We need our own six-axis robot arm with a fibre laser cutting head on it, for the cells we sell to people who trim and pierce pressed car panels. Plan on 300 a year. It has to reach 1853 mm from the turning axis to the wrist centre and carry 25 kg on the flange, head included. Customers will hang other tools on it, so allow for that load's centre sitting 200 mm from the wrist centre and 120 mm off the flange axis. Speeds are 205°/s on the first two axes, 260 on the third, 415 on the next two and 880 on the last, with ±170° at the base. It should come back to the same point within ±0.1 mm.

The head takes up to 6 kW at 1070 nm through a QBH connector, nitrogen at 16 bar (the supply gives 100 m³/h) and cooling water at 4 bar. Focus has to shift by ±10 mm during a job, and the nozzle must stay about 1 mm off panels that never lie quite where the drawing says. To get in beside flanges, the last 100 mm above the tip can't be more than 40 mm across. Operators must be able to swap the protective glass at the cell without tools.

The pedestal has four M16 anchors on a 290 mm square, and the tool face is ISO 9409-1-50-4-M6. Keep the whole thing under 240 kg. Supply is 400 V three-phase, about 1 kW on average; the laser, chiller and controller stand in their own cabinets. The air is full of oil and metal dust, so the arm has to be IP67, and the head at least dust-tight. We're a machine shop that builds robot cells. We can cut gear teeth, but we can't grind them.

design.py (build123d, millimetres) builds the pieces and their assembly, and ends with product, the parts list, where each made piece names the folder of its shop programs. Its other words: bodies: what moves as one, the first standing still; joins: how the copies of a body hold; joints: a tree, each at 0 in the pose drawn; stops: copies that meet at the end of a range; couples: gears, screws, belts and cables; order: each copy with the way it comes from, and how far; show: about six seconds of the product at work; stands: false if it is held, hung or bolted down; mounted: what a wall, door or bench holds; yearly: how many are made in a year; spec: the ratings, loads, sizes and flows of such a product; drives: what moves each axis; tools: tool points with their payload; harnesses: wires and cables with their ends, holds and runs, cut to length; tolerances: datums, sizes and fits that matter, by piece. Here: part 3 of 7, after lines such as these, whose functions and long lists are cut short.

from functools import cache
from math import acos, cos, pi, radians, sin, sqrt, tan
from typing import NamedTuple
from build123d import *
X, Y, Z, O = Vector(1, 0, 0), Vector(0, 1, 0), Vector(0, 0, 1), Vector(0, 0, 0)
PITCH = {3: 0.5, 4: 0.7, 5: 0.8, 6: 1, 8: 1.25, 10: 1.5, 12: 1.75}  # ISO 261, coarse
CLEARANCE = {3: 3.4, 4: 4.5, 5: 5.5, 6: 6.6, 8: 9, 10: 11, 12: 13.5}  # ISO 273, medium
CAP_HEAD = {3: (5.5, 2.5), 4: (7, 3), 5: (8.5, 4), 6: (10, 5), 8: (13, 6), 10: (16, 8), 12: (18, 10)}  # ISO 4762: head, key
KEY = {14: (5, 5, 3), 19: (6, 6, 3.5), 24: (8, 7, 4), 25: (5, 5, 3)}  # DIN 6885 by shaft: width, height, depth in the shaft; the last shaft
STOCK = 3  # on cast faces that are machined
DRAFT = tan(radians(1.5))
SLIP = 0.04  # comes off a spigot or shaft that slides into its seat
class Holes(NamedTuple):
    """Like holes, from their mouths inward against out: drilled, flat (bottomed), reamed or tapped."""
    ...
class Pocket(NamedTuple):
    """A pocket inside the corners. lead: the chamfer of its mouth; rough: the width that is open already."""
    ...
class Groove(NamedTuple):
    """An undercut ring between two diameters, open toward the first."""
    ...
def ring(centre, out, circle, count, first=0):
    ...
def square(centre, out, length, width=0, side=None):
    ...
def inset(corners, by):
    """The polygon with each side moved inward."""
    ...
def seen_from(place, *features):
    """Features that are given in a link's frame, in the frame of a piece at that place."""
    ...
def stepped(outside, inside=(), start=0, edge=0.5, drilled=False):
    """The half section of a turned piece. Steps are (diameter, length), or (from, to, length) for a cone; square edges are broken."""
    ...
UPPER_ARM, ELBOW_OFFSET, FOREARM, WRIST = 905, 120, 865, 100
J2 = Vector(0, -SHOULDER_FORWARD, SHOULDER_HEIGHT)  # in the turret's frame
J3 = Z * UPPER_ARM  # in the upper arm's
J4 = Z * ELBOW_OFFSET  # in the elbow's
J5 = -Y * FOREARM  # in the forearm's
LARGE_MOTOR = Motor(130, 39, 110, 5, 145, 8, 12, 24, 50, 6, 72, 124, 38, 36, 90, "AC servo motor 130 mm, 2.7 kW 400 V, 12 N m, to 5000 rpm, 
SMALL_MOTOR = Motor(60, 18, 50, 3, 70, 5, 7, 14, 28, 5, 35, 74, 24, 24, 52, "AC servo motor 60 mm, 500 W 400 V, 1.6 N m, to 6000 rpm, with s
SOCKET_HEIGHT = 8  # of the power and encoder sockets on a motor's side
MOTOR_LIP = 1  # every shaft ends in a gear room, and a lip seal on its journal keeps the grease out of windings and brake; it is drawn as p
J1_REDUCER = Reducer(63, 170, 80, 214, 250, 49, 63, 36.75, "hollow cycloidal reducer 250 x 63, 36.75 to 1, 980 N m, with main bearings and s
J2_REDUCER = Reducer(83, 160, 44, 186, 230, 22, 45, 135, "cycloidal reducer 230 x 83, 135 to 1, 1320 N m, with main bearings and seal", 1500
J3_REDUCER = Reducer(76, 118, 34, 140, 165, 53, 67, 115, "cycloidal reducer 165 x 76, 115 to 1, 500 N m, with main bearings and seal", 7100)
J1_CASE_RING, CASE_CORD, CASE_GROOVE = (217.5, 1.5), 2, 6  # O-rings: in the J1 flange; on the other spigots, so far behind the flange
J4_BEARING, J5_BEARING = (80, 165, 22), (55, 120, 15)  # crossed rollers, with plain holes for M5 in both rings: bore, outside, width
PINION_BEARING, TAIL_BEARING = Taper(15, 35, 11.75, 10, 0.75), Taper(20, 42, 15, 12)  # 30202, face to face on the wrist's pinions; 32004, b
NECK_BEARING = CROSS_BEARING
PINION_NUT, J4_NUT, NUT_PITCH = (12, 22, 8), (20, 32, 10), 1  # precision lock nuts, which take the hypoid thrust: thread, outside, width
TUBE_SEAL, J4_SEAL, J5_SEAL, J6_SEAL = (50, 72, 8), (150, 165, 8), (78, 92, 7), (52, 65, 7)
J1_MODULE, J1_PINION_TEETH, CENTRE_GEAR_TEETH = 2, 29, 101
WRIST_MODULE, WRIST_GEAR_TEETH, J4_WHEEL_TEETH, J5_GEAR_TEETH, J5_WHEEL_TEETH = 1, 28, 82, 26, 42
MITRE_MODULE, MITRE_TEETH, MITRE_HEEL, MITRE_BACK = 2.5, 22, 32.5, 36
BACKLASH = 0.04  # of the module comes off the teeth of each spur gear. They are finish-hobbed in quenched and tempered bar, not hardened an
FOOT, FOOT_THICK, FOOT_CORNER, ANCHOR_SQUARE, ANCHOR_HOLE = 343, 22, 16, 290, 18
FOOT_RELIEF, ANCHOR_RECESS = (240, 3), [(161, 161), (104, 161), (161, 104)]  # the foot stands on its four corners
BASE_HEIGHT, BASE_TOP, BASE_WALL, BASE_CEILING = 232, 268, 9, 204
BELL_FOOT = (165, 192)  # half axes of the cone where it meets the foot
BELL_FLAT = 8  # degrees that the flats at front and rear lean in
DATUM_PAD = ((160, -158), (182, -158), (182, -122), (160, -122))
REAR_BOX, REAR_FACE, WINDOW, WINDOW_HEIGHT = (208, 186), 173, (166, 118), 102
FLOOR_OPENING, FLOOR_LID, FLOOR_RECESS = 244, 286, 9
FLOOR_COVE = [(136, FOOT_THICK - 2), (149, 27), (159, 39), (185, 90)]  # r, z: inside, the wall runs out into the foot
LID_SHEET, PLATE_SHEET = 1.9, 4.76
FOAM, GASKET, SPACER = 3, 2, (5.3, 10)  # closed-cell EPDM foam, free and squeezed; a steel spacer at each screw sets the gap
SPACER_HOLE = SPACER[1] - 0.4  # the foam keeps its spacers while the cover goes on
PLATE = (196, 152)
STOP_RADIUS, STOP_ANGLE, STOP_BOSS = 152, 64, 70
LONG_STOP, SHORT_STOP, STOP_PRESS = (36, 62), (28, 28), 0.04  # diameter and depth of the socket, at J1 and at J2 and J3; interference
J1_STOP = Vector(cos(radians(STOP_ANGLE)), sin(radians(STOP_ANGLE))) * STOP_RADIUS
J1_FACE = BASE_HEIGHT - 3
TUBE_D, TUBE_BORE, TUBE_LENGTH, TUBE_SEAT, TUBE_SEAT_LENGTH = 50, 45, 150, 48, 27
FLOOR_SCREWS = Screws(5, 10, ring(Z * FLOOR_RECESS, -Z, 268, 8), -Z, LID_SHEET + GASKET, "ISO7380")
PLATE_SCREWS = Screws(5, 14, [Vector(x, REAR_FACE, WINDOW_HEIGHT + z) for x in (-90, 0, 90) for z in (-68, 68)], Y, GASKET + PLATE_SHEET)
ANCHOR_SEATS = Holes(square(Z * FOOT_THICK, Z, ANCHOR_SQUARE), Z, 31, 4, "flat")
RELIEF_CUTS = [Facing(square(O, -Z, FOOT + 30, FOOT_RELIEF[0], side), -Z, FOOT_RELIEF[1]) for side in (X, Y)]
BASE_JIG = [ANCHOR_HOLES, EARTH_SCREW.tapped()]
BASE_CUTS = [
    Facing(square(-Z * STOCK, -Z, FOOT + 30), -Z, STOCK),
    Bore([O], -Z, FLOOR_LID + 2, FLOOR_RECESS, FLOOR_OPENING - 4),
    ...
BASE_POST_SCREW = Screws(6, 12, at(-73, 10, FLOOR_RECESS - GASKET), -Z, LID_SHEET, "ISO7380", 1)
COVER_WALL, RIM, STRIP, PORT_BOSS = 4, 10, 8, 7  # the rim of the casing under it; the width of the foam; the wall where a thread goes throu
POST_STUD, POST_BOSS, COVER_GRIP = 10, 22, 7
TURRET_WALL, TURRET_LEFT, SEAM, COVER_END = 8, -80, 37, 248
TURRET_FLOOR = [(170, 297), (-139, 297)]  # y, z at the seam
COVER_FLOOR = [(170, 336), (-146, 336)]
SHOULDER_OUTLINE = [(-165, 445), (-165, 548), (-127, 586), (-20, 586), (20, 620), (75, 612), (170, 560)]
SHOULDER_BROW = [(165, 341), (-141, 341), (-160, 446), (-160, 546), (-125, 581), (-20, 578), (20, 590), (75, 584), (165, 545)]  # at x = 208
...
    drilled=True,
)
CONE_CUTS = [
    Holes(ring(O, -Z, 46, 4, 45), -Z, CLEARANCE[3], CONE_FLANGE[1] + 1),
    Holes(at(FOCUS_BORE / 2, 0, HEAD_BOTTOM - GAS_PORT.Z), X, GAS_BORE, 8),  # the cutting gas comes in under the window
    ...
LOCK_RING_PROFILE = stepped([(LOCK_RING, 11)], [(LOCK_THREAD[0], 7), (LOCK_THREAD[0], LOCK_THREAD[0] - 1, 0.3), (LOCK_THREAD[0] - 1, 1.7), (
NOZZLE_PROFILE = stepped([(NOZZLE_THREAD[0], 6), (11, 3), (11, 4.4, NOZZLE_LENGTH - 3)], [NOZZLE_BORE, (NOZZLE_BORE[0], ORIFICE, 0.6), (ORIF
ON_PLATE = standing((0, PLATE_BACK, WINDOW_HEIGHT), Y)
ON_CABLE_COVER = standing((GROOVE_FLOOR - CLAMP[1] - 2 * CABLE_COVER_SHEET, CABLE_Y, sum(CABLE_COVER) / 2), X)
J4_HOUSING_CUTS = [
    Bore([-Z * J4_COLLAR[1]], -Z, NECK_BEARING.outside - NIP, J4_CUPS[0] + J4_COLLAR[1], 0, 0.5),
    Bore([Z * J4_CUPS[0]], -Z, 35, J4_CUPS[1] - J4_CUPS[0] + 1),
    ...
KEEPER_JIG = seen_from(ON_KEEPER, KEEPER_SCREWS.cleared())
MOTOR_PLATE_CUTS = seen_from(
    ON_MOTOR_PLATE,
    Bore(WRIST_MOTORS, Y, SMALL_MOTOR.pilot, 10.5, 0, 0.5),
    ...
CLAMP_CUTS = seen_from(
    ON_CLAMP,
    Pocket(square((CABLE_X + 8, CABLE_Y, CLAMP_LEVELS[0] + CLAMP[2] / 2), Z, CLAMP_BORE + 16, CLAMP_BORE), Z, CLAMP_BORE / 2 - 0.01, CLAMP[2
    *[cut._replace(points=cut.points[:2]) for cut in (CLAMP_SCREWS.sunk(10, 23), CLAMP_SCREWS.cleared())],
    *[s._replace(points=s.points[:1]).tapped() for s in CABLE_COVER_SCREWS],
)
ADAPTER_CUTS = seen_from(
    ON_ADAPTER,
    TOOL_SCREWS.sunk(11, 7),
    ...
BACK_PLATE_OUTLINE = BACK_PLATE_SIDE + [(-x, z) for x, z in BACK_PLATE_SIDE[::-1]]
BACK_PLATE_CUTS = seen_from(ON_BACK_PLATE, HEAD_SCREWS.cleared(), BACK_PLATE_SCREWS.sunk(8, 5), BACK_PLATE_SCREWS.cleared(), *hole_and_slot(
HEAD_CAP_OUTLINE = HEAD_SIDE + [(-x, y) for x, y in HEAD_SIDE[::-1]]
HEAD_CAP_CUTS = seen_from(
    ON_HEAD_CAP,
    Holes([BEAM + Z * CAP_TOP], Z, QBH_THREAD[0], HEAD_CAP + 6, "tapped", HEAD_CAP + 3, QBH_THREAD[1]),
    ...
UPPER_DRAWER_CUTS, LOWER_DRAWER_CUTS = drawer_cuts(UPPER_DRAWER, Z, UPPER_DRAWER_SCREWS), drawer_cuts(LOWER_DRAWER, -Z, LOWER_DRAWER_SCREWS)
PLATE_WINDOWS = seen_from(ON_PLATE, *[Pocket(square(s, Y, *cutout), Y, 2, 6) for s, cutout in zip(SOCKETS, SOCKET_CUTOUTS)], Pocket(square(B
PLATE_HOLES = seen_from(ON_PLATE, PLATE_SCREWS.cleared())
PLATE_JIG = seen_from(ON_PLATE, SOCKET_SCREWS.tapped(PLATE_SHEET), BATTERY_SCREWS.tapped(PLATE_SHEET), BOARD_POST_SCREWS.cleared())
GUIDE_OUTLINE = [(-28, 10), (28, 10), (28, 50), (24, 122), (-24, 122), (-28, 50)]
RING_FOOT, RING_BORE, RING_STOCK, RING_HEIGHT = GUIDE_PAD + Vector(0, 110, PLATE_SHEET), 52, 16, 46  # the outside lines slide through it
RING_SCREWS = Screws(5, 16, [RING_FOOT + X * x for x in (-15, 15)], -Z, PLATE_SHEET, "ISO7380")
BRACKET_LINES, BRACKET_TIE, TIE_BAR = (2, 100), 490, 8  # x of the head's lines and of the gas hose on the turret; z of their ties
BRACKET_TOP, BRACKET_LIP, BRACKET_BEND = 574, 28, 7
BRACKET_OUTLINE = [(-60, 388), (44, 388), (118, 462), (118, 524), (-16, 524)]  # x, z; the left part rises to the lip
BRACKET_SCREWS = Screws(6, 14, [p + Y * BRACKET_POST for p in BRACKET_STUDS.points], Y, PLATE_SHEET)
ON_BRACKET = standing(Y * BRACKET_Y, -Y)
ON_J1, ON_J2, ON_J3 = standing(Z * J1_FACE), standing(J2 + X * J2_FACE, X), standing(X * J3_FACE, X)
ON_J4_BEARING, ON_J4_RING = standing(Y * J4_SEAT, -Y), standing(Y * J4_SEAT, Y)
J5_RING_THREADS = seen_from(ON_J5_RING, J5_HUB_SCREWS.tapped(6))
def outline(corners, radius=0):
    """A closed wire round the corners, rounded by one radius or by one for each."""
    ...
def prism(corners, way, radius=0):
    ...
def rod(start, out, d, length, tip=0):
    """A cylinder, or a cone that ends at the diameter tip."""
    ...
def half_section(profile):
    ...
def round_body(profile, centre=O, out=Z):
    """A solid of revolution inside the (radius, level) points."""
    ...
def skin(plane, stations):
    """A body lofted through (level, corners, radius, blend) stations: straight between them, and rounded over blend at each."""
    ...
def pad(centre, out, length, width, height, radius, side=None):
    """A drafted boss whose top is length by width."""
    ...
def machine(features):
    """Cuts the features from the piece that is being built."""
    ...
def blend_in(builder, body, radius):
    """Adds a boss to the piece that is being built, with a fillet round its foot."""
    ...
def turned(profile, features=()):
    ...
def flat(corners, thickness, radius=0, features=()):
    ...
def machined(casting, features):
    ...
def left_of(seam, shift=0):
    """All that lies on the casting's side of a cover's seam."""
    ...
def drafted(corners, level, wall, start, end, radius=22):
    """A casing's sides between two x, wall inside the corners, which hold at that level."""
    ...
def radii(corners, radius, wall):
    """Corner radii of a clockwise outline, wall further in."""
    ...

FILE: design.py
def rim_seal(corners, level, seam):
    """The foam on a casing's rim, at its free thickness."""
    with BuildPart() as seal:
        add(drafted(corners, level, 0.3, 10, 130))
        add(drafted(corners, level, 0.3 + STRIP, 5, 135), mode=Mode.SUBTRACT)
        add(left_of(seam, FOAM), mode=Mode.INTERSECT)
        add(left_of(seam), mode=Mode.SUBTRACT)
    return seal.part


def cover_shell(outside, room, seam, screws, plugs):
    """A cover as far as its seam, with stock on its rim, and bosses for its screws and plugs."""
    with BuildPart() as hollow:
        add(room)
        add([rod(p - X * STOCK, X, POST_BOSS, 40, POST_BOSS + 3) for p in screws.points], mode=Mode.SUBTRACT)
    with BuildPart() as cover:
        add(outside)
        add([hollow.part, left_of(seam, GASKET - STOCK)], mode=Mode.SUBTRACT)
        add([rod(s.points[0] - s.out * 2, -s.out, 14, PORT_BOSS - 2, 10) for s in plugs])
    return cover.part


def crested(x0, x1, y0, y1, parting):
    """A box section whose two long sides lean in from the parting."""
    left, right = (parting - x0) * DRAFT, (x1 - parting) * DRAFT
    return [(x0, y0 + left), (parting, y0), (x1, y0 + right), (x1, y1 - right), (parting, y1), (x0, y1 - left)]


# ---------------------------------------------------------------- Castings


def bell(wall, top):
    """The base's cone, with its flats at front and rear."""
    lean, flare = 300 * tan(radians(BELL_FLAT)), -5 if wall else 5
    skirt, crown = [(FOOT_THICK - 1, flare), (FOOT_THICK + 2, flare * 0.3), (FOOT_THICK + 8, 0)], [(top - 11, 0), (top - 4, -1.7), (top, -6)]
    with BuildPart() as cone:
        for rows in (skirt, [skirt[-1], crown[0]], crown):
            for z, swell in rows:
                share = (z - FOOT_THICK) / (BASE_HEIGHT + STOCK - FOOT_THICK)
                with BuildSketch(Plane.XY.offset(z)):
                    Ellipse(*[axis + (BASE_TOP / 2 - axis) * share + swell - wall for axis in BELL_FOOT[::-1]], rotation=90)
            loft(ruled=len(rows) == 2)
        reach = FOOT / 2 - 1.5 - wall
        add(prism([(-200, side * (reach - back), z) for side, back, z in ((-1, 0, 20), (1, 0, 20), (1, lean, 320), (-1, lean, 320))], X * 400), mode=Mode.INTERSECT)
    return cone.part


@cache
def base_outside():
    half, cut = FOOT / 2, FOOT / 2 - FOOT_CORNER
    foot = [(cut, -half), (half, -cut), (half, cut), (cut, half), (-cut, half), (-half, cut), (-half, -cut), (-cut, -half)]
    with BuildPart() as base:
        add(skin(Plane.XY, [(-STOCK, foot, 8, 0), (FOOT_THICK, inset(foot, 0.7), 8, 0)]))
        add(skin(Plane.XY, [(-STOCK, DATUM_PAD, 4, 0), (FOOT_THICK - 4, inset(DATUM_PAD, 0.6), 4, 0)]))
        add(bell(0, BASE_HEIGHT + STOCK))
        box = [(-REAR_BOX[0] / 2, 60), (REAR_BOX[0] / 2, 60), (REAR_BOX[0] / 2, REAR_FACE + 2), (-REAR_BOX[0] / 2, REAR_FACE + 2)]
        add(skin(Plane.XY, [(-STOCK, inset(box, -3.5), 8, 0), (REAR_BOX[1], box, 8, 0)]))
        add(rod(J1_STOP + Z * (REAR_BOX[1] - 6), Z, STOP_BOSS + 2, BASE_HEIGHT + STOCK + 6 - REAR_BOX[1], STOP_BOSS - 1))
        recess = skin(Plane.XY, [(FOOT_THICK - 2, ANCHOR_RECESS, 6, 0), (FOOT_THICK + 1, inset(ANCHOR_RECESS, -1), 7, 0)])
        add([Rot(0, 0, 90 * k) * recess for k in range(4)], mode=Mode.SUBTRACT)
    return base.part


@cache
def base_room():
    with BuildPart() as room:
        add(bell(BASE_WALL, BASE_CEILING))
        add(round_body([*FLOOR_COVE, (FLOOR_COVE[-1][0], BASE_HEIGHT)]), mode=Mode.INTERSECT)
        add(rod(-Z * 10, Z, FLOOR_OPENING, FOOT_THICK + 12))
        add(rod(Z * (BASE_CEILING - 5), Z, TUBE_SEAT - 2 * STOCK, 45))
        add(prism(square((0, 60, WINDOW_HEIGHT), Y, *[size - 2 * STOCK for size in WINDOW]), Y * 130, 10))
        add(rod(J1_STOP + Z * BASE_HEIGHT, -Z, STOP_BOSS, LONG_STOP[1] + 10, STOP_BOSS - 6), mode=Mode.SUBTRACT)
    return room.part


def make_base():
    return machined(base_outside() - base_room(), [*BASE_CUTS, *BASE_JIG, *RELIEF_CUTS, ANCHOR_SEATS])


def roof(drop, end):
    """What is cut from the turret's top, left of the cover."""
    (y0, z0), (y1, z1) = TURRET_ROOF
    return prism([(-150, y0, z0 - drop), (-150, y1, z1 - drop), (-150, y1, 700), (-150, y0, 700)], X * (150 + end))


@cache
def turret_outside():
    whole = TURRET_FLOOR + SHOULDER_OUTLINE
    edge = [6, 6] + [22] * len(SHOULDER_OUTLINE)
    wide = (TURRET_PARTING - SEAM) * DRAFT
    with BuildPart() as turret:
        add(skin(Plane.YZ, [(TURRET_LEFT - STOCK, inset(whole, wide + 3), edge, 0), (TURRET_PARTING, inset(whole, wide), edge, 0), (120, inset(whole, (120 - SEAM) * DRAFT), edge, 0)]))
        add(left_of(SHOULDER_SEAM, STOCK), mode=Mode.INTERSECT)
        add(roof(0, SEAM - 7), mode=Mode.SUBTRACT)
        add(prism(round_motor_pad(SHELF, SHELF_TOP - SHELF_THICK), Z * (SHELF_THICK + STOCK), 12))
        add(round_body([(DISC / 2, DISC_BOTTOM), (DISC / 2 - 1, DISC_TOP), (126, 322), (112, 332)]))
        add(round_body(J2_BOSS, J2, X))
        add(rod(J1_MOTOR - Z * 64, Z, 84, 40))  # round the pinion
        add(prism(square(J1_MOTOR + Z * STOCK, Z, LARGE_MOTOR.frame), -Z * 29, 24))
        add(rod(EYE - Z * 45, Z, 42, 45 + STOCK, 32))
        add(rod(J2_GREASE_SCREW.points[0] - Z * 14, Z, 22, 16, 19))
        inward = J1_STOP.normalized()
        add([pad(-inward * (J1_LUG_INSIDE + depth / 2) + Z * z, -Z, width, depth, height, 4, inward.cross(Z)) for z, width, depth, height in J1_LUG])
        add(pad(BRACKET_PAD + Y * STOCK, Y, 100, 60, 8, 8))
    return turret.part

@cache
def turret_room():
    """The motor room, which opens under the cover."""
    corners = COVER_FLOOR + SHOULDER_OUTLINE
    with BuildPart() as room:
        add(drafted([(y, z + 3) for y, z in COVER_FLOOR] + SHOULDER_OUTLINE, SEAM, TURRET_WALL, TURRET_LEFT + TURRET_WALL, 100) & left_of(SHOULDER_SEAM, -10))
        add(drafted(corners, SEAM, RIM + 2, 15, 140))
        add(roof(TURRET_WALL + 1, SEAM + 2), mode=Mode.SUBTRACT)
        add(round_body(J2_BOSS, J2, X), mode=Mode.SUBTRACT)
        add(prism(square(J2_MOTOR + Vector(STOCK, -14, 14), X, 164), -X * 32, 24), mode=Mode.SUBTRACT)
        add(prism(square(J1_MOTOR + Z * STOCK, Z, LARGE_MOTOR.frame), -Z * 29, 24), mode=Mode.SUBTRACT)
        add(rod(Z * 340, Z, 92, 12, 86), mode=Mode.SUBTRACT)
        add([rod(p, X, 52, SHORT_STOP[1] + 7, 46) for p in J2_STOPS], mode=Mode.SUBTRACT)
        add(rod(TURRET_POST_SCREW.points[0], -X, 20, 10, 24), mode=Mode.SUBTRACT)
        add([rod(p, -Y, 22, 20, 16) for p in BRACKET_STUDS.points], mode=Mode.SUBTRACT)
        add([pad(p + X * STOCK + Z * way * 18, X, POST_BOSS - 2, POST_BOSS + 36, 22, 9) for p, way in zip(SHOULDER_STUDS.points, (1, -1, -1))], mode=Mode.SUBTRACT)  # ribs from roof and floor
    return room.part


@cache
def turret_gear_rooms():
    """The cored rooms of the J1 and J2 gearing."""
    with BuildPart() as first:
        add(round_body([(122, DISC_BOTTOM - 5), (122, J1_SEAT - STOCK), (GEAR_ROOM / 2, J1_SEAT - STOCK), (GEAR_ROOM / 2, GEAR_CEILING), (31, GEAR_CEILING), (31, 356)]))
        add(rod(J1_MOTOR - Z * 58, Z, 68, 66))
    floor = J2_FACE + J2_REDUCER.length - 1
    return first.part, round_body([(90, TURRET_LEFT - 8), (90, floor), (50, floor), (50, J2_MOTOR.X + 8)], J2, X)


def make_turret():
    return machined(turret_outside() - turret_room() - turret_gear_rooms(), [J1_PAD, *TURRET_CUTS, *TURRET_JIG])


def dome(rows, corners, wall):
    """A cover's skin through rim, shoulder, brow and end, wall further in, and rounded off into its end face."""
    x, end, _ = rows[-1]
    steps = zip(rows + [(x + 1, inset(end, 10), 0)], (0, 0.3, 0.6, 1, 1), (1, 1, 0.9, 0.4, 0.4), (22, 22, 22, 22, 14))
    return skin(Plane.YZ, [(x - wall * back, inset(c, wall * inward), radii(corners, radius, wall * inward), blend) for (x, c, blend), back, inward, radius in steps])


def shoulder_shell(wall):
    corners = COVER_FLOOR + SHOULDER_OUTLINE
    rows = [(20 - wall, inset(corners, (20 - wall - SEAM) * DRAFT), 0), (184, inset(corners, (184 - SEAM) * DRAFT), 10), (208, SHOULDER_BROW, 14), (COVER_END - 1, SHOULDER_END, 5)]
    return dome(rows, corners, wall)


def motor_notch(grow=0):
    """The J1 motor's pad comes up through the shoulder cover's floor."""
    return prism(round_motor_pad(NOTCH, SHELF_TOP - 10, grow), Z * 26, 6 + grow)


@cache
def shoulder_cover_outside():
    """With the land under its floor that meets the shelf."""
    front, right, rear, _ = round_motor_pad(SHELF, SHELF_TOP + GASKET - STOCK)
    land = [(front.Y, front.Z), (rear.Y, front.Z), (rear.Y, front.Z + 20), (front.Y, front.Z + 20)]
    with BuildPart() as cover:
        add(shoulder_shell(0))
        add(skin(Plane.YZ, [(front.X, inset(land, (front.X - right.X) * DRAFT * 0.8), 2, 0), (right.X, land, 2, 0)]))
    return cover.part


@cache
def shoulder_cover_casting():
    ribs = [pad(p + Vector(-9, 0, 7), -X, 14, 16, 50, 5) for p in SHELF_SCREWS.points]  # the shelf screws' threads end blind in them
    return cover_shell(shoulder_cover_outside(), shoulder_shell(COVER_WALL) - ribs, SHOULDER_SEAM, SHOULDER_COVER_SCREWS, SHOULDER_PLUG_SCREWS) - motor_notch()


def make_shoulder_cover():
    return machined(shoulder_cover_casting(), SHOULDER_COVER_CUTS + SHOULDER_COVER_JIG)


def make_shoulder_seal():
    """One closed loop: at the floor it leaves the rim, and goes round the J1 motor's pad on the shelf."""
    with BuildPart() as seal:
        add(prism(round_motor_pad(NOTCH, SHELF_TOP, 1 + STRIP), Z * FOAM, 7 + STRIP))
        add(left_of(SHOULDER_SEAM), mode=Mode.SUBTRACT)
        add((prism(round_motor_pad(NOTCH, SHELF_TOP, 1 + STRIP), Z * STRIP) & left_of(SHOULDER_SEAM, FOAM)) - left_of(SHOULDER_SEAM))
        add(rim_seal(COVER_FLOOR + SHOULDER_OUTLINE, SEAM, SHOULDER_SEAM))
        add(motor_notch(1), mode=Mode.SUBTRACT)
    return seal.part


def arm_shaft(wall):
    rows = [(z + wall * (0.6 if 700 < z < 820 else -0.5), crested(x0 + wall, x1 - wall, y0 + wall, y1 - wall, ARM_PARTING), max(r - wall, 4), blend) for z, x0, x1, y0, y1, r, blend in ARM_ROWS]
    if not wall:  # the top is rounded over
        z, x0, x1, *_ = ARM_ROWS[-1]
        rows[-1:] = [(*rows[-1][:3], 26), (z + 1, crested(x0 + 4, x1 - 1, -5, 5, ARM_PARTING), 3, 0)]
    return skin(Plane.XY, rows)


def arm_groove(wall):
    return pad((GROOVE_FLOOR - 2 + wall, CABLE_Y, 460), X, GROOVE_WIDTH + 2 * wall, 860, 30, 10)


@cache
def arm_outside():
    with BuildPart() as arm:
        add(arm_shaft(0))
        add(arm_groove(0), mode=Mode.SUBTRACT)
        add(round_body(ARM_HUB, O, X))
        add(round_body([(J2_LUG_D / 2 + 1.5, ARM_PARTING), (J2_LUG_D / 2, J2_LUG_TOP - 5), (J2_LUG_D / 2 - 5, J2_LUG_TOP)], (0, *J2_LUG), X))
        blend_in(arm, skin(Plane.YZ, [(ARM_PARTING, inset(J3_LUG, -1), 6, 0), (J3_LUG_TOP, inset(J3_LUG, 0.6), 6, 0)]), 4)
        add(round_body([(HUB_RECESS / 2 + 2, -215), (HUB_RECESS / 2, HUB_FLOOR - 4), (HUB_RECESS / 2 - 4, HUB_FLOOR)], O, X), mode=Mode.SUBTRACT)
        add([rod(p - X * DRAIN_WELL, X, 24, 16, 28) for p in (X * J2_FACE, J3 + X * J3_FACE)] + [rod(J3 + X * DRAIN_FLOOR, -X, 22, 20, 25)], mode=Mode.SUBTRACT)
        add(round_body([(77, J2_FACE + STOCK), (78, J2_FACE + 7), (92, J2_FACE + 7), (93, -100)], O, X), mode=Mode.SUBTRACT)
    return arm.part


@cache
def arm_room():
    with BuildPart() as room:
        add(arm_shaft(ARM_WALL))
        add(prism(square((-160, 0, ARM_ROOM[0]), Z, 300), Z * (ARM_ROOM[1] - ARM_ROOM[0])), mode=Mode.INTERSECT)
        add(arm_groove(ARM_WALL), mode=Mode.SUBTRACT)
        add([pad((GROOVE_FLOOR + 17, CABLE_Y, z + 4), X, 58, 18, 14, 6) for z in CLAMP_LEVELS], mode=Mode.SUBTRACT)
        add(rod(ARM_PLUG_SCREW.points[0], -X, 26, 17, 16), mode=Mode.SUBTRACT)
        add([rod((-190, CABLE_Y, z), -X, CORE_HOLE - 5, 55, CORE_HOLE - 8) for z in CORE_HOLES])
    return room.part


def make_upper_arm():
    return machined(arm_outside() - arm_room(), ARM_CUTS + ARM_JIG)


def elbow_box(wall, end):
    edge = radii(ELBOW_OUTLINE, 22, wall)
    rows = [(ELBOW_LEFT + wall, 10 - wall * 0.6, 0), (ELBOW_LEFT + wall * 0.4 + 9, 1, 5), (0, 0, 0), (end, end * DRAFT, 0)]
    return skin(Plane.YZ, [(x, inset(ELBOW_OUTLINE, wall + by), edge, blend) for x, by, blend in rows])


@cache
def elbow_outside():
    with BuildPart() as elbow:
        add(elbow_box(0, 120))
        add(left_of(ELBOW_SEAM, STOCK), mode=Mode.INTERSECT)
        add(Pos(J4) * Rot(0, 90, 0) * round_body(SPINE, O, Y))
        blend_in(elbow, rod(O, -X, J3_BOSS + 4, STOCK - J3_BOSS_FACE, J3_BOSS), 4)
        add([rod(ELBOW_GLAND + X * 4, -X, 42, 6, 40), rod(J3_STOP - X * STOCK, X, J3_STOP_BOSS, ELBOW_LEFT - J3_STOP.X + 2 * STOCK, J3_STOP_BOSS + 4)])
        add(skin(Plane(GUIDE_PAD), [(-14, crested(-32, 32, -42, 42, 0), 6, 0), (STOCK, crested(-28, 28, -38, 38, 0), 6, 0)]))
        add(rod(J4_GREASE_SCREW.points[0] - Z * 8, Z, 22, 10, 18))
        add(j4_drive_block())
    return elbow.part


def j4_drive_block():
    block = prism(square(J4_PINION + Y * 18 + SLANT * (J4_PAD + STOCK), SLANT, 142, 106, Y), -SLANT * 45, 8)
    return block & prism(square((0, -120, 104), Z, 400), -Z * 200)


@cache
def elbow_room():
    with BuildPart() as room:
        add(elbow_box(ELBOW_WALL, 100) & left_of(ELBOW_SEAM, -9))
        add(drafted(ELBOW_OUTLINE, 0, RIM, 4, 140))
        add(Pos(J4) * Rot(0, 90, 0) * round_body([(86, -240), (86, -202), (71, -190), (71, CHAMBER_BACK + 12)], O, Y), mode=Mode.SUBTRACT)
        add(Pos(J4) * Rot(0, 90, 0) * round_body([(66, CHAMBER_BACK + 12), (66, 118), (56, 146), (28, 155)], O, Y))
        add(round_body([(84, -70), (84, -34), (63, J3_MOTOR.X + STOCK)], O, X), mode=Mode.SUBTRACT)
        add(pad(J3_GREASE_SCREW.points[0] + Vector(10, 0, 14), X, 20, 36, 26, 6), mode=Mode.SUBTRACT)  # the grease passes through this rib
        add(j4_drive_block(), mode=Mode.SUBTRACT)
        add([rod(p + X * STOCK, -X, POST_BOSS - 4, p.X - ELBOW_LEFT, POST_BOSS) for p in ELBOW_STUDS.points], mode=Mode.SUBTRACT)
        add(rod(J4_PINION + SLANT * (J4_PAD - 16), SLANT, 76, 21, 80))
        floor = J3_FACE + J3_REDUCER.length + 2 - STOCK
        add(round_body([(77.5, J3_BOSS_FACE - 8), (77, J3_SEAT - STOCK), (64.3, J3_SEAT - STOCK), (64, floor), (37.5, floor), (36.5, J3_MOTOR.X + 8)], O, X))
        add(pad(GUIDE_PAD - Z * 16, -Z, 52, 72, 14, 6), mode=Mode.SUBTRACT)
        add(round_body([(79, BARREL_FACE - 8), (79, J4_SEAT - STOCK), (CHAMBER / 2, J4_SEAT - STOCK), (CHAMBER / 2, CHAMBER_BACK), (28, CHAMBER_BACK), (28, CHAMBER_BACK + 20)], J4, Y))
    return room.part


def make_elbow_casing():
    return machined(elbow_outside() - elbow_room(), ELBOW_CUTS + ELBOW_JIG)


def elbow_shell(wall):
    rows = [(8 - wall, inset(ELBOW_OUTLINE, (8 - wall) * DRAFT), 0), (ELBOW_SLOPE[0], inset(ELBOW_OUTLINE, ELBOW_SLOPE[0] * DRAFT), 5), (ELBOW_SLOPE[1], ELBOW_BROW, 12), (ELBOW_END - 1, ELBOW_FACE, 5)]
    return dome(rows, ELBOW_OUTLINE, wall)


@cache
def elbow_cover_casting():
    with BuildPart() as cover:
        add(cover_shell(elbow_shell(0), elbow_shell(COVER_WALL), ELBOW_SEAM, ELBOW_COVER_SCREWS, COVER_PLUG_SCREWS))
        add([rod(p - X * 2, -X, d + 18, PORT_BOSS - 2, d + 10) for p, (d, _) in ((USER_SOCKET, SOCKET_THREAD), (AIR_OUTLET, PORT_THREAD), (BREATHER, PORT_THREAD))])
    return cover.part


def make_elbow_cover():
    return machined(elbow_cover_casting(), ELBOW_COVER_CUTS + ELBOW_COVER_JIG)


def make_elbow_seal():
    return rim_seal(ELBOW_OUTLINE, 0, ELBOW_SEAM)


def forearm_tube(wall):
    return skin(Plane.XZ, [(-y, crested(x0 + wall, x1 - wall, wall - half, half - wall, 0), r - wall, blend) for y, x0, x1, half, r, blend in FOREARM_ROWS])


@cache
def forearm_outside():
    with BuildPart() as forearm:
        add(forearm_tube(0))
        blend_in(forearm, round_body([(ROOT_FLANGE / 2, ROOT_FACE + STOCK), (ROOT_FLANGE / 2, ROOT_RIM), (62, ROOT_RIM - 1), (52, ROOT_RIM - 18)], O, Y), 5)
        blend_in(forearm, pad(HATCH + X * STOCK, X, *HATCH_SIZE, 20, 28), 3)
    return forearm.part


@cache
def forearm_room():
    with BuildPart() as room:
        add(forearm_tube(FOREARM_WALL))
        add(prism(square(Y * -290, Y, 300), Y * (FOREARM_FACE + 24 + 290)), mode=Mode.INTERSECT)
        add([pad(HATCH + Vector(-18, 0, z), -X, HATCH_SIZE[0] - 4, 18, 12, 6) for z in (-43, 43)], mode=Mode.SUBTRACT)
        add(rod(FOREARM_POST_SCREW.points[0], Z, 18, 12, 24), mode=Mode.SUBTRACT)
        add(round_body([(ROOT_ROOM / 2, -295), (ROOT_ROOM / 2, ROOT_SEAT - STOCK), (ROOT_BORE / 2 - STOCK, ROOT_SEAT - STOCK), (ROOT_BORE / 2 - STOCK, ROOT_FACE + 11)], O, Y))
        add(prism(square(MOTOR_WINDOW - Y * 8, Y, *[size - 2 * STOCK for size in MOTOR_WINDOW_SIZE]), Y * 36, 10))
        add(prism(square(HATCH + X * 8, X, *HATCH_OPENING), -X * 34, 16))
    return room.part


def make_forearm():
    return machined(forearm_outside() - forearm_room(), FOREARM_CUTS)


def cheek_row(x, radius, rear, blend=0):
    """Round in front of the wrist centre, and narrowing a little toward the rear."""
    taper = radians(4)
    front, back = radius / cos(taper) + radius * tan(taper), radius / cos(taper) - (rear + FOREARM) * tan(taper)
    return x, [(-FOREARM - radius, -front), (rear, -back), (rear, back), (-FOREARM - radius, front)], [radius - 0.5, 4, 4, radius - 0.5], blend


@cache
def gear_case_outside():
    with BuildPart() as case:
        rows = [(-y, crested(x0, x1, -half, half, CASE_PARTING), [left, 20, min(r, x1 - CASE_PARTING - 4), min(r, x1 - CASE_PARTING - 4), 20, left], blend) for (y, x0, x1, half, r, blend), left in zip(CASE_ROWS, (CASE_CORNER, CASE_CORNER, 24, 34, 46))]
        add(skin(Plane.XZ, rows))
        add(skin(Plane.YZ, [cheek_row(x, CHEEK / 2 - abs(x - CASE_PARTING) * DRAFT, CASE_STEP + 14) for x in (COVER_FACE - STOCK, CASE_PARTING, CHEEK_FACE)]))
        add(round_body([(57.5, COVER_FACE - 5), (57, CHEEK_SEAT - STOCK), (43, CHEEK_SEAT - STOCK), (43.5, CHEEK_FACE + 2)], J5, X), mode=Mode.SUBTRACT)
    return case.part


def gear_case_rooms():
    """The two pinions' bores, cored from the rear."""
    return [rod(p + Y * 8, -Y, 26, PINION_DEPTH, 23) for p in WRIST_PINIONS]


def make_wrist_gear_case():
    return machined(gear_case_outside() - gear_case_rooms(), CASE_CUTS)


def gear_cover_outside():
    return skin(Plane.YZ, [cheek_row(x, r, CASE_STEP + 2.5 + (x - COVER_FACE) * DRAFT, blend) for x, r, blend in GEAR_COVER_ROWS])


def gear_cover_room():
    with BuildPart() as room:
        add(round_body(GEAR_COVER_ROOM, J5, X))
        add(pad((-108, CASE_STEP - 21, 2), -X, 60, 82, 39, 8))  # round the two pinions, and open toward the gear case
        add(rod(WRIST_GREASE_SCREW.points[0], X, 22, 10, 17), mode=Mode.SUBTRACT)
    return room.part


def make_wrist_gear_cover():
    return machined(gear_cover_outside() - gear_cover_room(), GEAR_COVER_CUTS)


def hatch_skin(rows):
    rim = [(p.X, p.Y) for p in square(O, Z, *HATCH_SIZE)]
    return skin(Plane.XY, [(z, inset(rim, by), radius, blend) for z, by, radius, blend in rows])


def hatch_outside():
    return hatch_skin([(-STOCK, 0, 28, 0), (9, 0.4, 28, 3), (HATCH_HEIGHT - 2, 14, 22, 6), (HATCH_HEIGHT, 28, 14, 0)])


def hatch_room():
    return hatch_skin([(-STOCK - 8, 15.4, 18, 0), (-STOCK, 15, 18, 0), (HATCH_HEIGHT - 8, 17, 18, 5), (HATCH_HEIGHT - 5, 29, 12, 0)])


def make_forearm_cover():
    return machined(hatch_outside() - hatch_room(), HATCH_CUTS)


@cache
def wrist_outside():
    hub = [(J5_BEARING[0] / 2 + STOCK, J5_GEAR_FACE - 4 - STOCK), (J5_BEARING[0] / 2 + STOCK, CHEEK_SEAT - 3.5), (J5_SEAL[0] / 2 + STOCK, CHEEK_SEAT - STOCK), (J5_SEAL[0] / 2 + STOCK, WRIST_DISC_FACE - STOCK)]
    disc = [(WRIST_DISC / 2, WRIST_DISC_FACE - STOCK), (WRIST_DISC / 2, -32), (56, -30), (WRIST_BODY / 2, -22), (WRIST_BODY / 2, WRIST_SIDE + STOCK)]
    with BuildPart() as housing:
        add(round_body(hub + disc, O, X))
        blend_in(housing, rod(O, -Y, WRIST_BARREL, STOCK - WRIST_FRONT), 3)
    return housing.part


@cache
def wrist_room():
    with BuildPart() as room:
        add(round_body([(17, J5_GEAR_FACE - 12), (17, STOCK - MITRE_BACK), (WRIST_ROOM / 2 - STOCK, STOCK - MITRE_BACK), (WRIST_ROOM / 2 - STOCK, WRIST_SIDE + 8)], O, X))
        add(rod(O, -Y, RETAINER_SPIGOT[0] - 2 * STOCK, 8 - WRIST_FRONT))
    return room.part


def make_wrist_housing():
    return machined(wrist_outside() - wrist_room(), WRIST_CUTS)


# ---------------------------------------------------------------- Gears and turned pieces


def flank(module, teeth, backlash=BACKLASH):
    """(radius, angle from the tooth's middle) along an involute of 20 degrees, from root to tip."""
    pitch, pressure = module * teeth / 2, radians(20)
    base, root = pitch * cos(pressure), pitch - 1.25 * module
    half = (pi / 2 - backlash) / teeth + tan(pressure) - pressure
    rolls = [(r, acos(min(base / r, 1))) for r in (root + 2.25 * module * k / 5 for k in range(6))]
    return [(r, half - tan(roll) + roll) for r, roll in rolls]


def spur_gear(profile, module, teeth, width, shaft=0, features=()):
    sides = [[Vector(r * cos(2 * pi * k / teeth + way * a), r * sin(2 * pi * k / teeth + way * a)) for r, a in flank(module, teeth)] for k in range(teeth) for way in (-1, 1)]
    gaps = []
    for falling, rising in zip(sides[1::2], sides[2::2] + sides[:1]):
        rim = [falling[-1], falling[-1] * 1.02, rising[-1] * 1.02, rising[-1]]
        gaps.append(Face(Wire([Edge.make_spline(falling), *Wire.make_polygon(rim, False).edges(), Edge.make_spline(rising[::-1]), Edge.make_line(rising[0], falling[0])])))
    with BuildPart() as gear:
        revolve(half_section(profile), Axis.Z)
        extrude(gaps, width, Z, mode=Mode.SUBTRACT)
        if shaft:
            add(hub_keyway(shaft, 0, 60), mode=Mode.SUBTRACT)
        if features:
            machine(features)
    return gear.part


def keyway_top(shaft):
    _, height, depth = KEY[shaft]
    return shaft / 2 + height - depth + 0.3


def hub_keyway(shaft, start, end):
    return prism(square((keyway_top(shaft) / 2, 0, start), Z, keyway_top(shaft), KEY[shaft][0]), Z * (end - start))


def make_centre_gear():
    return spur_gear(CENTRE_GEAR_PROFILE, J1_MODULE, CENTRE_GEAR_TEETH, GEAR_WIDTH, features=CENTRE_GEAR_CUTS)


def make_j1_pinion():
    return spur_gear(J1_PINION_PROFILE, J1_MODULE, J1_PINION_TEETH, GEAR_WIDTH + 2, LARGE_MOTOR.shaft)


def make_wrist_gear():
    return spur_gear(WRIST_GEAR_PROFILE, WRIST_MODULE, WRIST_GEAR_TEETH, WRIST_GEAR_WIDTH, SMALL_MOTOR.shaft)


def make_j5_motor_gear():
    return spur_gear(J5_GEAR_PROFILE, WRIST_MODULE, J5_GEAR_TEETH, WRIST_GEAR_WIDTH, SMALL_MOTOR.shaft)


def make_j4_wheel():
    return spur_gear(J4_WHEEL_PROFILE, WRIST_MODULE, J4_WHEEL_TEETH, J4_WHEEL_WIDTH, NECK_BEARING.bore)


def make_j5_wheel():
    return spur_gear(J5_WHEEL_PROFILE, WRIST_MODULE, J5_WHEEL_TEETH, WRIST_GEAR_WIDTH, SMALL_MOTOR.shaft)


def make_cable_tube():
    return turned(TUBE_PROFILE)


def make_tube_liner():
    return turned(LINER_PROFILE)


def make_stop_pin():
    return turned(STOP_PROFILE)


def make_short_stop_pin():
    return turned(SHORT_STOP_PROFILE)


def make_forearm_hub():
    return turned(HUB_PROFILE, HUB_CUTS)


def make_bearing_sleeve():
    return turned(SLEEVE_PROFILE)


def make_tool_flange():
    return turned(FLANGE_PROFILE, FLANGE_CUTS)


def make_bearing_retainer():
    return turned(RETAINER_PROFILE, RETAINER_CUTS)


def make_wrist_cap():
    return turned(WRIST_CAP_PROFILE, WRIST_CAP_CUTS)


def make_lens_cell():
    return turned(CELL_PROFILE, CELL_CUTS)


def make_seal_sleeve():
    return turned(SEAL_SLEEVE_PROFILE)

def make_sensor_cone():
    return turned(CONE_PROFILE, CONE_GROOVES + CONE_CUTS)


def make_lock_ring():
    return turned(LOCK_RING_PROFILE)


def make_nozzle():
    return turned(NOZZLE_PROFILE)


# ---------------------------------------------------------------- Milled pieces


def make_j4_pinion_housing():
    with BuildPart() as housing:
        extrude(Face(outline(J4_HOUSING_OUTLINE, 8)), J4_PLATE, Z)
        extrude(Face(outline(J4_BOSS, J4_BOSS_CORNER)), J4_BOSS_HEIGHT, Z)
        add(rod(O, -Z, *J4_COLLAR))
        machine(J4_HOUSING_CUTS)
    return housing.part


def motor_plate_outline():
    _, left, right, half, radius, _ = CASE_ROWS[0]
    return [(left, -half), (right, -half), (right, half), (left, half)], radius


def make_motor_plate():
    corners, radius = motor_plate_outline()
    return flat(corners, FOREARM_FACE - CASE_FACE, radius, MOTOR_PLATE_CUTS)


def make_cable_clamp():
    return flat(square(Y * CLAMP[1] / 2, Z, *CLAMP[:2]), CLAMP[2], 0, CLAMP_CUTS)


def make_head_adapter():
    return flat(ADAPTER_OUTLINE, ADAPTER_BACK - ADAPTER_FACE, 9, ADAPTER_CUTS)


def make_head_back_plate():
    return flat(BACK_PLATE_OUTLINE, ADAPTER_FACE - HEAD_BACK, 9, BACK_PLATE_CUTS)


def make_head_body():
    return flat(square((0, (HEAD_BACK + HEAD_FRONT) / 2, HEAD_BOTTOM), Z, HEAD_WIDTH, HEAD_BACK - HEAD_FRONT), HEAD_TOP - HEAD_BOTTOM, 0, HEAD_CUTS + HEAD_JIG)


def make_head_cap():
    return flat(HEAD_CAP_OUTLINE, HEAD_CAP, 0, HEAD_CAP_CUTS)


def drawer_outlines(face):
    """The corners of the tray at its inner end, and of the face plate where it meets the head."""
    width, low, high = face
    return square(Y * (TRAY_END - BEAM.Y), Y, *TRAY), square((0, HEAD_FRONT - BEAM.Y, (low + high) / 2), Y, width, high - low)


def drawer(face, cuts):
    tray, plate = drawer_outlines(face)
    with BuildPart() as piece:
        extrude(Face(outline(tray, SLOT_CORNER)), TRAY_END - HEAD_FRONT, -Y)
        extrude(Face(outline(plate)), DRAWER_FACE_THICK, -Y)
        machine(cuts)
    return piece.part


def make_upper_drawer():
    return drawer(UPPER_DRAWER_FACE, UPPER_DRAWER_CUTS)


def make_lower_drawer():
    return drawer(LOWER_DRAWER_FACE, LOWER_DRAWER_CUTS)


# ---------------------------------------------------------------- Sheet pieces


def lid(d, thickness, screws, opening=0):
    with BuildPart() as piece:
        with BuildSketch():
            Circle(d / 2)
            if opening:
                Circle(opening / 2, mode=Mode.SUBTRACT)
            with PolarLocations(screws.points[0].cross(screws.out).length, len(screws.points)):
                Circle((SPACER_HOLE if opening else CLEARANCE[screws.size]) / 2, mode=Mode.SUBTRACT)
        extrude(amount=thickness)
    return piece.part


def make_floor_lid():
    return machined(lid(FLOOR_LID, LID_SHEET, FLOOR_SCREWS), seen_from(Pos(0, 0, FLOOR_RECESS - GASKET - LID_SHEET), BASE_POST_SCREW.cleared()))


def make_floor_gasket():
    return lid(FLOOR_LID, FOAM, FLOOR_SCREWS, FLOOR_OPENING + 2)


def pinion_retainer_blank():
    bores = Holes([Vector(p.X, KEEPER.Y, p.Z) for p in WRIST_PINIONS], -Y, KEEPER_BORE, KEEPER_SHEET, "flat")
    return flat(square(O, Z, *KEEPER_SIZE), KEEPER_SHEET, 6, seen_from(ON_KEEPER, bores))


def make_pinion_retainer():
    return machined(pinion_retainer_blank(), KEEPER_JIG)


def make_hub_lid():
    return lid(HUB_LID, LID_SHEET, HUB_LID_SCREWS)


def connector_blank():
    return flat(square(O, Z, *PLATE), PLATE_SHEET, 6, PLATE_WINDOWS + PLATE_HOLES)


def make_connector_plate():
    return machined(connector_blank(), PLATE_JIG)


def frame_gasket(size, corner, opening, radius, holes):
    """It lies under z = 0, at its free thickness."""
    return flat(square(-Z * FOAM, Z, *size), FOAM, corner, [Pocket(square(O, Z, *opening), Z, radius, FOAM + 1), *[h._replace(depth=h.depth + FOAM) for h in holes]])


def make_plate_gasket():
    return frame_gasket(PLATE, 6, WINDOW, 10, seen_from(ON_PLATE, PLATE_SCREWS.cleared(SPACER_HOLE)))


def make_hatch_gasket():
    return frame_gasket(HATCH_SIZE, 28, HATCH_OPENING, 16, seen_from(ON_HATCH, HATCH_SCREWS.cleared(SPACER_HOLE)))


def make_cable_cover():
    """A channel along y, with its back on z = 0."""
    t, length = CABLE_COVER_SHEET, CABLE_COVER[1] - CABLE_COVER[0]
    with BuildPart() as cover:
        with BuildSketch(Plane.XZ) as section:
            Rectangle(CLAMP[0] + 2 * t, CABLE_COVER_SIDE, align=(Align.CENTER, Align.MIN))
            with Locations((0, t)):
                Rectangle(CLAMP[0], CABLE_COVER_SIDE, align=(Align.CENTER, Align.MIN), mode=Mode.SUBTRACT)
            fillet(section.vertices().group_by(Axis.Y)[1], t)
            fillet(section.vertices().group_by(Axis.Y)[0], 2 * t)
        extrude(amount=length / 2, both=True)
        machine(seen_from(ON_CABLE_COVER, *[s.cleared(5) for s in CABLE_COVER_SCREWS]))
    return cover.part


def tie_slots(lines, level):
    """Two slots for each line leave the bar that it is tied to."""
    return [square((x + side * (TIE_BAR + 5) / 2, level), Z, 5, 10) for x in lines for side in (-1, 1)]


def make_line_guide():
    return flat(GUIDE_OUTLINE, PLATE_SHEET, 5, seen_from(Pos(GUIDE_PAD), GUIDE_SCREWS.cleared(), RING_SCREWS.cleared()))


def make_guide_ring():
    with BuildPart() as guide:
        with BuildSketch():
            RectangleRounded(44, RING_STOCK + 6, 4)
        extrude(amount=14)
        with Locations((0, 0, RING_HEIGHT)):
            Torus((RING_BORE + RING_STOCK) / 2, RING_STOCK / 2, rotation=(90, 0, 0))
        machine(seen_from(Pos(RING_FOOT), RING_SCREWS.tapped()))
    return guide.part


def bracket_blank(top):
    """The line bracket's upright, under z = 0, as far up as top."""
    left, step = BRACKET_OUTLINE[0][0], BRACKET_OUTLINE[-1][0]
    slots = [Pocket(s, Z, 1.5, PLATE_SHEET) for s in tie_slots(BRACKET_LINES, BRACKET_TIE)]
    corners = [(x, z, -PLATE_SHEET) for x, z in BRACKET_OUTLINE + [(step, top), (left, top)]]
    return flat(corners, PLATE_SHEET, 0, slots + seen_from(ON_BRACKET, BRACKET_SCREWS.cleared()))


def make_line_bracket():
    outer, left, step = BRACKET_BEND + PLATE_SHEET, BRACKET_OUTLINE[0][0], BRACKET_OUTLINE[-1][0]
    with BuildPart() as bracket:
        add(bracket_blank(BRACKET_TOP - outer))
        with BuildSketch(Plane.YZ.offset(left)):
            with Locations((BRACKET_TOP - outer, -outer)):
                Circle(outer)
                Circle(BRACKET_BEND, mode=Mode.SUBTRACT)
                Rectangle(outer, outer, align=Align.MIN, mode=Mode.INTERSECT)
            with Locations((BRACKET_TOP, -outer)):
                Rectangle(PLATE_SHEET, BRACKET_LIP - outer, align=Align.MAX)
        extrude(amount=step - left)
    return bracket.part


# ---------------------------------------------------------------- Servo motors: the flange's face on z = 0, the shaft toward -z, the sockets toward +x


def motor_section(m):
    a, b = m.frame / 2, m.frame / 2 - m.corner
    return [(a, -b), (a, b), (b, a), (-b, a), (-a, b), (-a, -b), (-b, -a), (b, -a)]


def motor_bearing_size(m):
    return m.shaft + 6, 2 * m.shaft + 10, m.flange


def motor_sockets(m):
    """The mouths of the power and the encoder socket."""
    return Vector(m.frame / 2 + SOCKET_HEIGHT, 0, m.body - 12), Vector(m.cap / 2 + SOCKET_HEIGHT, 0, m.body + m.brake + m.encoder / 2 - 2)


@cache
def motor_housing(m):
    journal, seat, width = motor_bearing_size(m)
    with BuildPart() as housing:
        with BuildSketch():
            RectangleRounded(m.frame, m.frame, (m.frame - 20) * 0.22)
            with PolarLocations(m.circle / 2, 4, 45):
                Circle(CLEARANCE[m.screw] / 2, mode=Mode.SUBTRACT)
        extrude(amount=m.flange)
        extrude(Face(outline(motor_section(m))), m.body, Z)
        add(round_body([(m.pilot / 2 - 0.5, -m.pilot_height), ((m.pilot - SLIP) / 2, 0.5 - m.pilot_height), ((m.pilot - SLIP) / 2, 0)]))
        add(prism(square(motor_sockets(m)[0], X, 22, 17), -X * (SOCKET_HEIGHT + 1)))
        lip = [(journal / 2, -m.pilot_height), (journal / 2, MOTOR_LIP - m.pilot_height), (m.shaft / 2 + 3.5, MOTOR_LIP - m.pilot_height)]
        rooms = [*lip, (m.shaft / 2 + 3.5, 0), (seat / 2, 0), (seat / 2, width), (m.frame * 0.44, width), (m.frame * 0.44, m.body - width), (seat / 2, m.body - width), (seat / 2, m.body)]
        add(round_body(rooms), mode=Mode.SUBTRACT)
        machine([o_ring_groove(m.pilot + 5.5, 1.5)])
    return housing.part


@cache
def motor_stator(m):
    """The laminations, with the windings' ends to either side."""
    outer, turn, length = m.frame * 0.88, m.flange - 2, m.body - 2 * m.flange - 2
    return turned(stepped([(outer - 6, turn), (outer, length - 2 * turn), (outer - 6, turn)], [(m.rotor + 5, turn), (m.rotor + 1.2, length - 2 * turn), (m.rotor + 5, turn)], m.flange + 1, 1))


@cache
def motor_rotor(m):
    journal, free = m.shaft + 6 - SLIP, m.shaft_length - m.pilot_height - 1
    steps = [(m.shaft - 0.01, free), (journal, m.pilot_height + 1.1 + m.flange), (journal + 5, m.flange - 1.1), (m.rotor, m.body - 4 * m.flange + 2), (journal + 5, m.flange - 1.1), (journal, m.flange + 4.1)]
    with BuildPart() as rotor:
        revolve(half_section(stepped(steps + [(m.rotor + 8, 3), (m.shaft, m.brake - 3), (m.cap - 16, 1.5)], start=-m.shaft_length)), Axis.Z)  # with the brake's and the encoder's disc
        add(Pos(0, 0, free / 2 - m.shaft_length) * key(m.shaft, free - 4))
        add(rod(-Z * m.shaft_length, Z, m.end_screw, 16), mode=Mode.SUBTRACT)
    return rotor.part


@cache
def motor_bearing(m):
    bore, outside, width = motor_bearing_size(m)
    return turned(stepped([(outside, width)], [(bore, width)]))


@cache
def motor_brake(m):
    with BuildPart() as brake:
        extrude(Face(outline(motor_section(m))), m.brake, Z)
        add(round_body([(m.shaft / 2 + 4, 0), (m.shaft / 2 + 4, 3.7), (m.rotor / 2 + 5, 3.7), (m.rotor / 2 + 5, 7.3), (m.shaft / 2 + 1, 7.3), (m.shaft / 2 + 1, m.brake)]), mode=Mode.SUBTRACT)
    return brake.part


@cache
def motor_encoder(m):
    with BuildPart() as encoder:
        add(round_body([(m.cap / 2, 0), (m.cap / 2, m.encoder - 4), (m.cap / 2 - 4, m.encoder)]))
        add(prism(square(motor_sockets(m)[1] - Z * (m.body + m.brake), X, 14, 11), -X * (SOCKET_HEIGHT + 2)))
        add(round_body([(m.cap / 2 - 3, 0), (m.cap / 2 - 3, 7), (4, 7), (4, 8.6), (m.cap / 2 - 3, 8.6), (m.cap / 2 - 3, m.encoder - 6), (m.cap / 2 - 6, m.encoder - 3)]), mode=Mode.SUBTRACT)  # its board spans the cap
    return encoder.part


# ---------------------------------------------------------------- Cycloidal reducers: the output face on z = 0; pins and input teeth are left off


def disc_room(r):
    return round(r.length * 0.4), round(r.length * 0.72)


def main_bearing_levels(r):
    return disc_room(r)[0] - 14, disc_room(r)[1]


def reducer_posts(r, first):
    return ring(Z * disc_room(r)[0], Z, (r.output + r.bore) / 2, 3, first), (r.output - r.bore) / 2


def blind_threads(screws, place):
    """The threads of a bought part at that place, which these screws go into."""
    depth = screws.length - screws.grip - screws.washer + 2
    return seen_from(place, Holes(screws.points, screws.out, screws.size, depth + 0.5, "tapped", depth, PITCH[screws.size]))


def reducer_case(r, screws, place):
    low, high = disc_room(r)
    outside = [(r.body, r.flange_from - 5), (r.flange - SLIP, r.flange_to - r.flange_from)] + [(r.body - SLIP, r.length - r.flange_to)] * (r.length > r.flange_to)
    inside = [(r.output + 1, low - 19), (r.body - 10, 14), (r.body - 16, high - low), (r.body - 10, r.length - high)]
    sink = r.flange_to - r.flange_from - screws.grip
    groove = spigot_groove(r.body, CASE_CORD, r.flange_to + CASE_GROOVE) if r.length > r.flange_to else o_ring_groove(*J1_CASE_RING)._replace(points=[Z * r.length], out=Z)
    return turned(stepped(outside, inside, 5), [groove, *seen_from(place, screws.cleared(), screws.dowel(-1), *[screws.sunk(CAP_HEAD[screws.size][0] + 1, sink)] * bool(sink))])


def reducer_carrier(r, screws, place):
    (low, high), (posts, span), (cranks, _) = disc_room(r), reducer_posts(r, 0), reducer_posts(r, 60)
    journal = r.output - 6.1
    with BuildPart() as carrier:
        revolve(half_section(stepped([(r.output - SLIP, low - 14.1), (journal, 14.1)], [(r.bore, low)])), Axis.Z)
        revolve(half_section(stepped([(journal, 14.1), (r.output, r.length - high - 15.1)], [(r.bore, r.length - high - 1)], high)), Axis.Z)
        add([rod(p, Z, span * 0.55, high - low) for p in posts])
        add([rod(p - Z * 3, Z, span * 0.4, high - low + 6) for p in cranks], mode=Mode.SUBTRACT)
        machine([o_ring_groove(r.bore + 16, 3), *blind_threads(screws, place), *seen_from(place, screws.dowel())])
    return carrier.part


def reducer_discs(r):
    """Two lobed discs in opposite phase, on three crankshafts."""
    (low, high), (posts, span), (cranks, _) = disc_room(r), reducer_posts(r, 0), reducer_posts(r, 60)
    lobes, throw, thick = 39, 1.2, (high - low) / 2 - 1
    with BuildPart() as pack:
        for side, z in ((1, low + 0.5), (-1, high - 0.5 - thick)):
            waves = [(r.body / 2 - 11 + side * throw * cos(k * pi / 2), k * pi / 2 / lobes) for k in range(1, 4 * lobes + 2)]
            rim = [Vector(side * throw + d * cos(a), d * sin(a), z) for d, a in waves]
            extrude(Face(Wire([Edge.make_three_point_arc(*rim[k : k + 3]) for k in range(0, 4 * lobes, 2)])), thick, Z)
        add([rod(p, Z, span * 0.55 + 4 * throw, high - low) for p in posts] + [rod(O, Z, r.bore + 4, r.length)], mode=Mode.SUBTRACT)
        add([rod(p - Z * 3, Z, span * 0.4, high - low + 6) for p in cranks])
    return pack.part


@cache
def main_bearing(r):
    return turned(stepped([(r.body - 10, 14)], [(r.output - 6, 14)]))


def make_j1_input():
    top = GEAR_LEVEL + 2 - J1_FACE
    steps = [(J1_REDUCER.bore - 0.1, J1_REDUCER.length - 20.9), (CENTRE_GEAR_SEAT - SLIP, top - J1_REDUCER.length + 0.9)]
    return turned(stepped(steps, [(53, top - 20)], 20), blind_threads(CENTRE_GEAR_SCREWS, ON_J1))


def input_gear(r, m, motor_face):
    """Keyed to the motor's shaft, and drawn against its end by a screw."""
    end, grip = motor_face - m.shaft_length, m.shaft_length - m.pilot_height - 2
    with BuildPart() as gear:
        revolve(half_section(stepped([(r.bore - 12, 34), (r.bore - 2, end + grip - 40)], [(12, end - 10), (6.6, 4), (m.shaft, grip)], 6)), Axis.Z)
        add(hub_keyway(m.shaft, end, end + grip), mode=Mode.SUBTRACT)
    return gear.part


# ---------------------------------------------------------------- Hypoid sets, lapped in pairs by their maker: drawn to their pitch cones, over which the teeth stand 1.8


def j4_ring_threads():
    return blind_threads(J4_HUB_SCREWS, ON_J4_RING) + blind_threads(J4_RING_SCREWS, ON_J4_RING)


def make_j4_ring_gear():
    return turned(stepped([(J4_BEARING[0] - SLIP, 6), (112, 18), (78, 22), (120, 14)], [(64, 53), (84, 7)], -6), j4_ring_threads())


def wrist_ring(teeth, bore, hub, web, features=()):
    """z = 0 lies on the bearing's inner ring. hub: its diameter and height under the rim; web: the thickness inside the teeth."""
    heel, toe, heel_x, toe_x = teeth
    under = [(bore / 2, 0.5), (bore / 2 + 0.5, 0), (hub[0] / 2, 0), (hub[0] / 2, hub[1]), (heel / 2, hub[1])]
    return turned([*under, (heel / 2, J5_GEAR_FACE - heel_x), (toe / 2, J5_GEAR_FACE - toe_x), (toe / 2, web), (bore / 2, web)], features)


def make_j5_ring_gear():
    return wrist_ring(RING_TEETH[0], J5_BEARING[0] + SLIP, (80, 1), 6, J5_RING_THREADS)


def make_j6_ring_gear():
    return wrist_ring(RING_TEETH[1], SERRATION[0], (33, 7), SERRATION[1], [Groove([Z * SERRATION[1]], Z, 36, RING_TEETH[1][1], 2)])


def make_j4_hypoid_pinion():
    """z = 0 lies on the casing's pad. The shank swells from the teeth to the wheel's collar."""
    head, shoulder = [(15, 17, 22), (17, 30, 6), (30, 3)], J4_CUPS[0] - 0.5
    shaft = [(NECK_BEARING.bore, shoulder - J4_WHEEL_LEVEL), (TAIL_BEARING.bore, J4_NUT_LEVEL + J4_NUT[2] - shoulder)]
    with BuildPart() as pinion:
        revolve(half_section(stepped(head + shaft, start=J4_WHEEL_LEVEL - sum(step[-1] for step in head))), Axis.Z)
        machine([keyway(NECK_BEARING.bore, J4_KEY_LEVEL, KEY_LENGTH)])
    return pinion.part
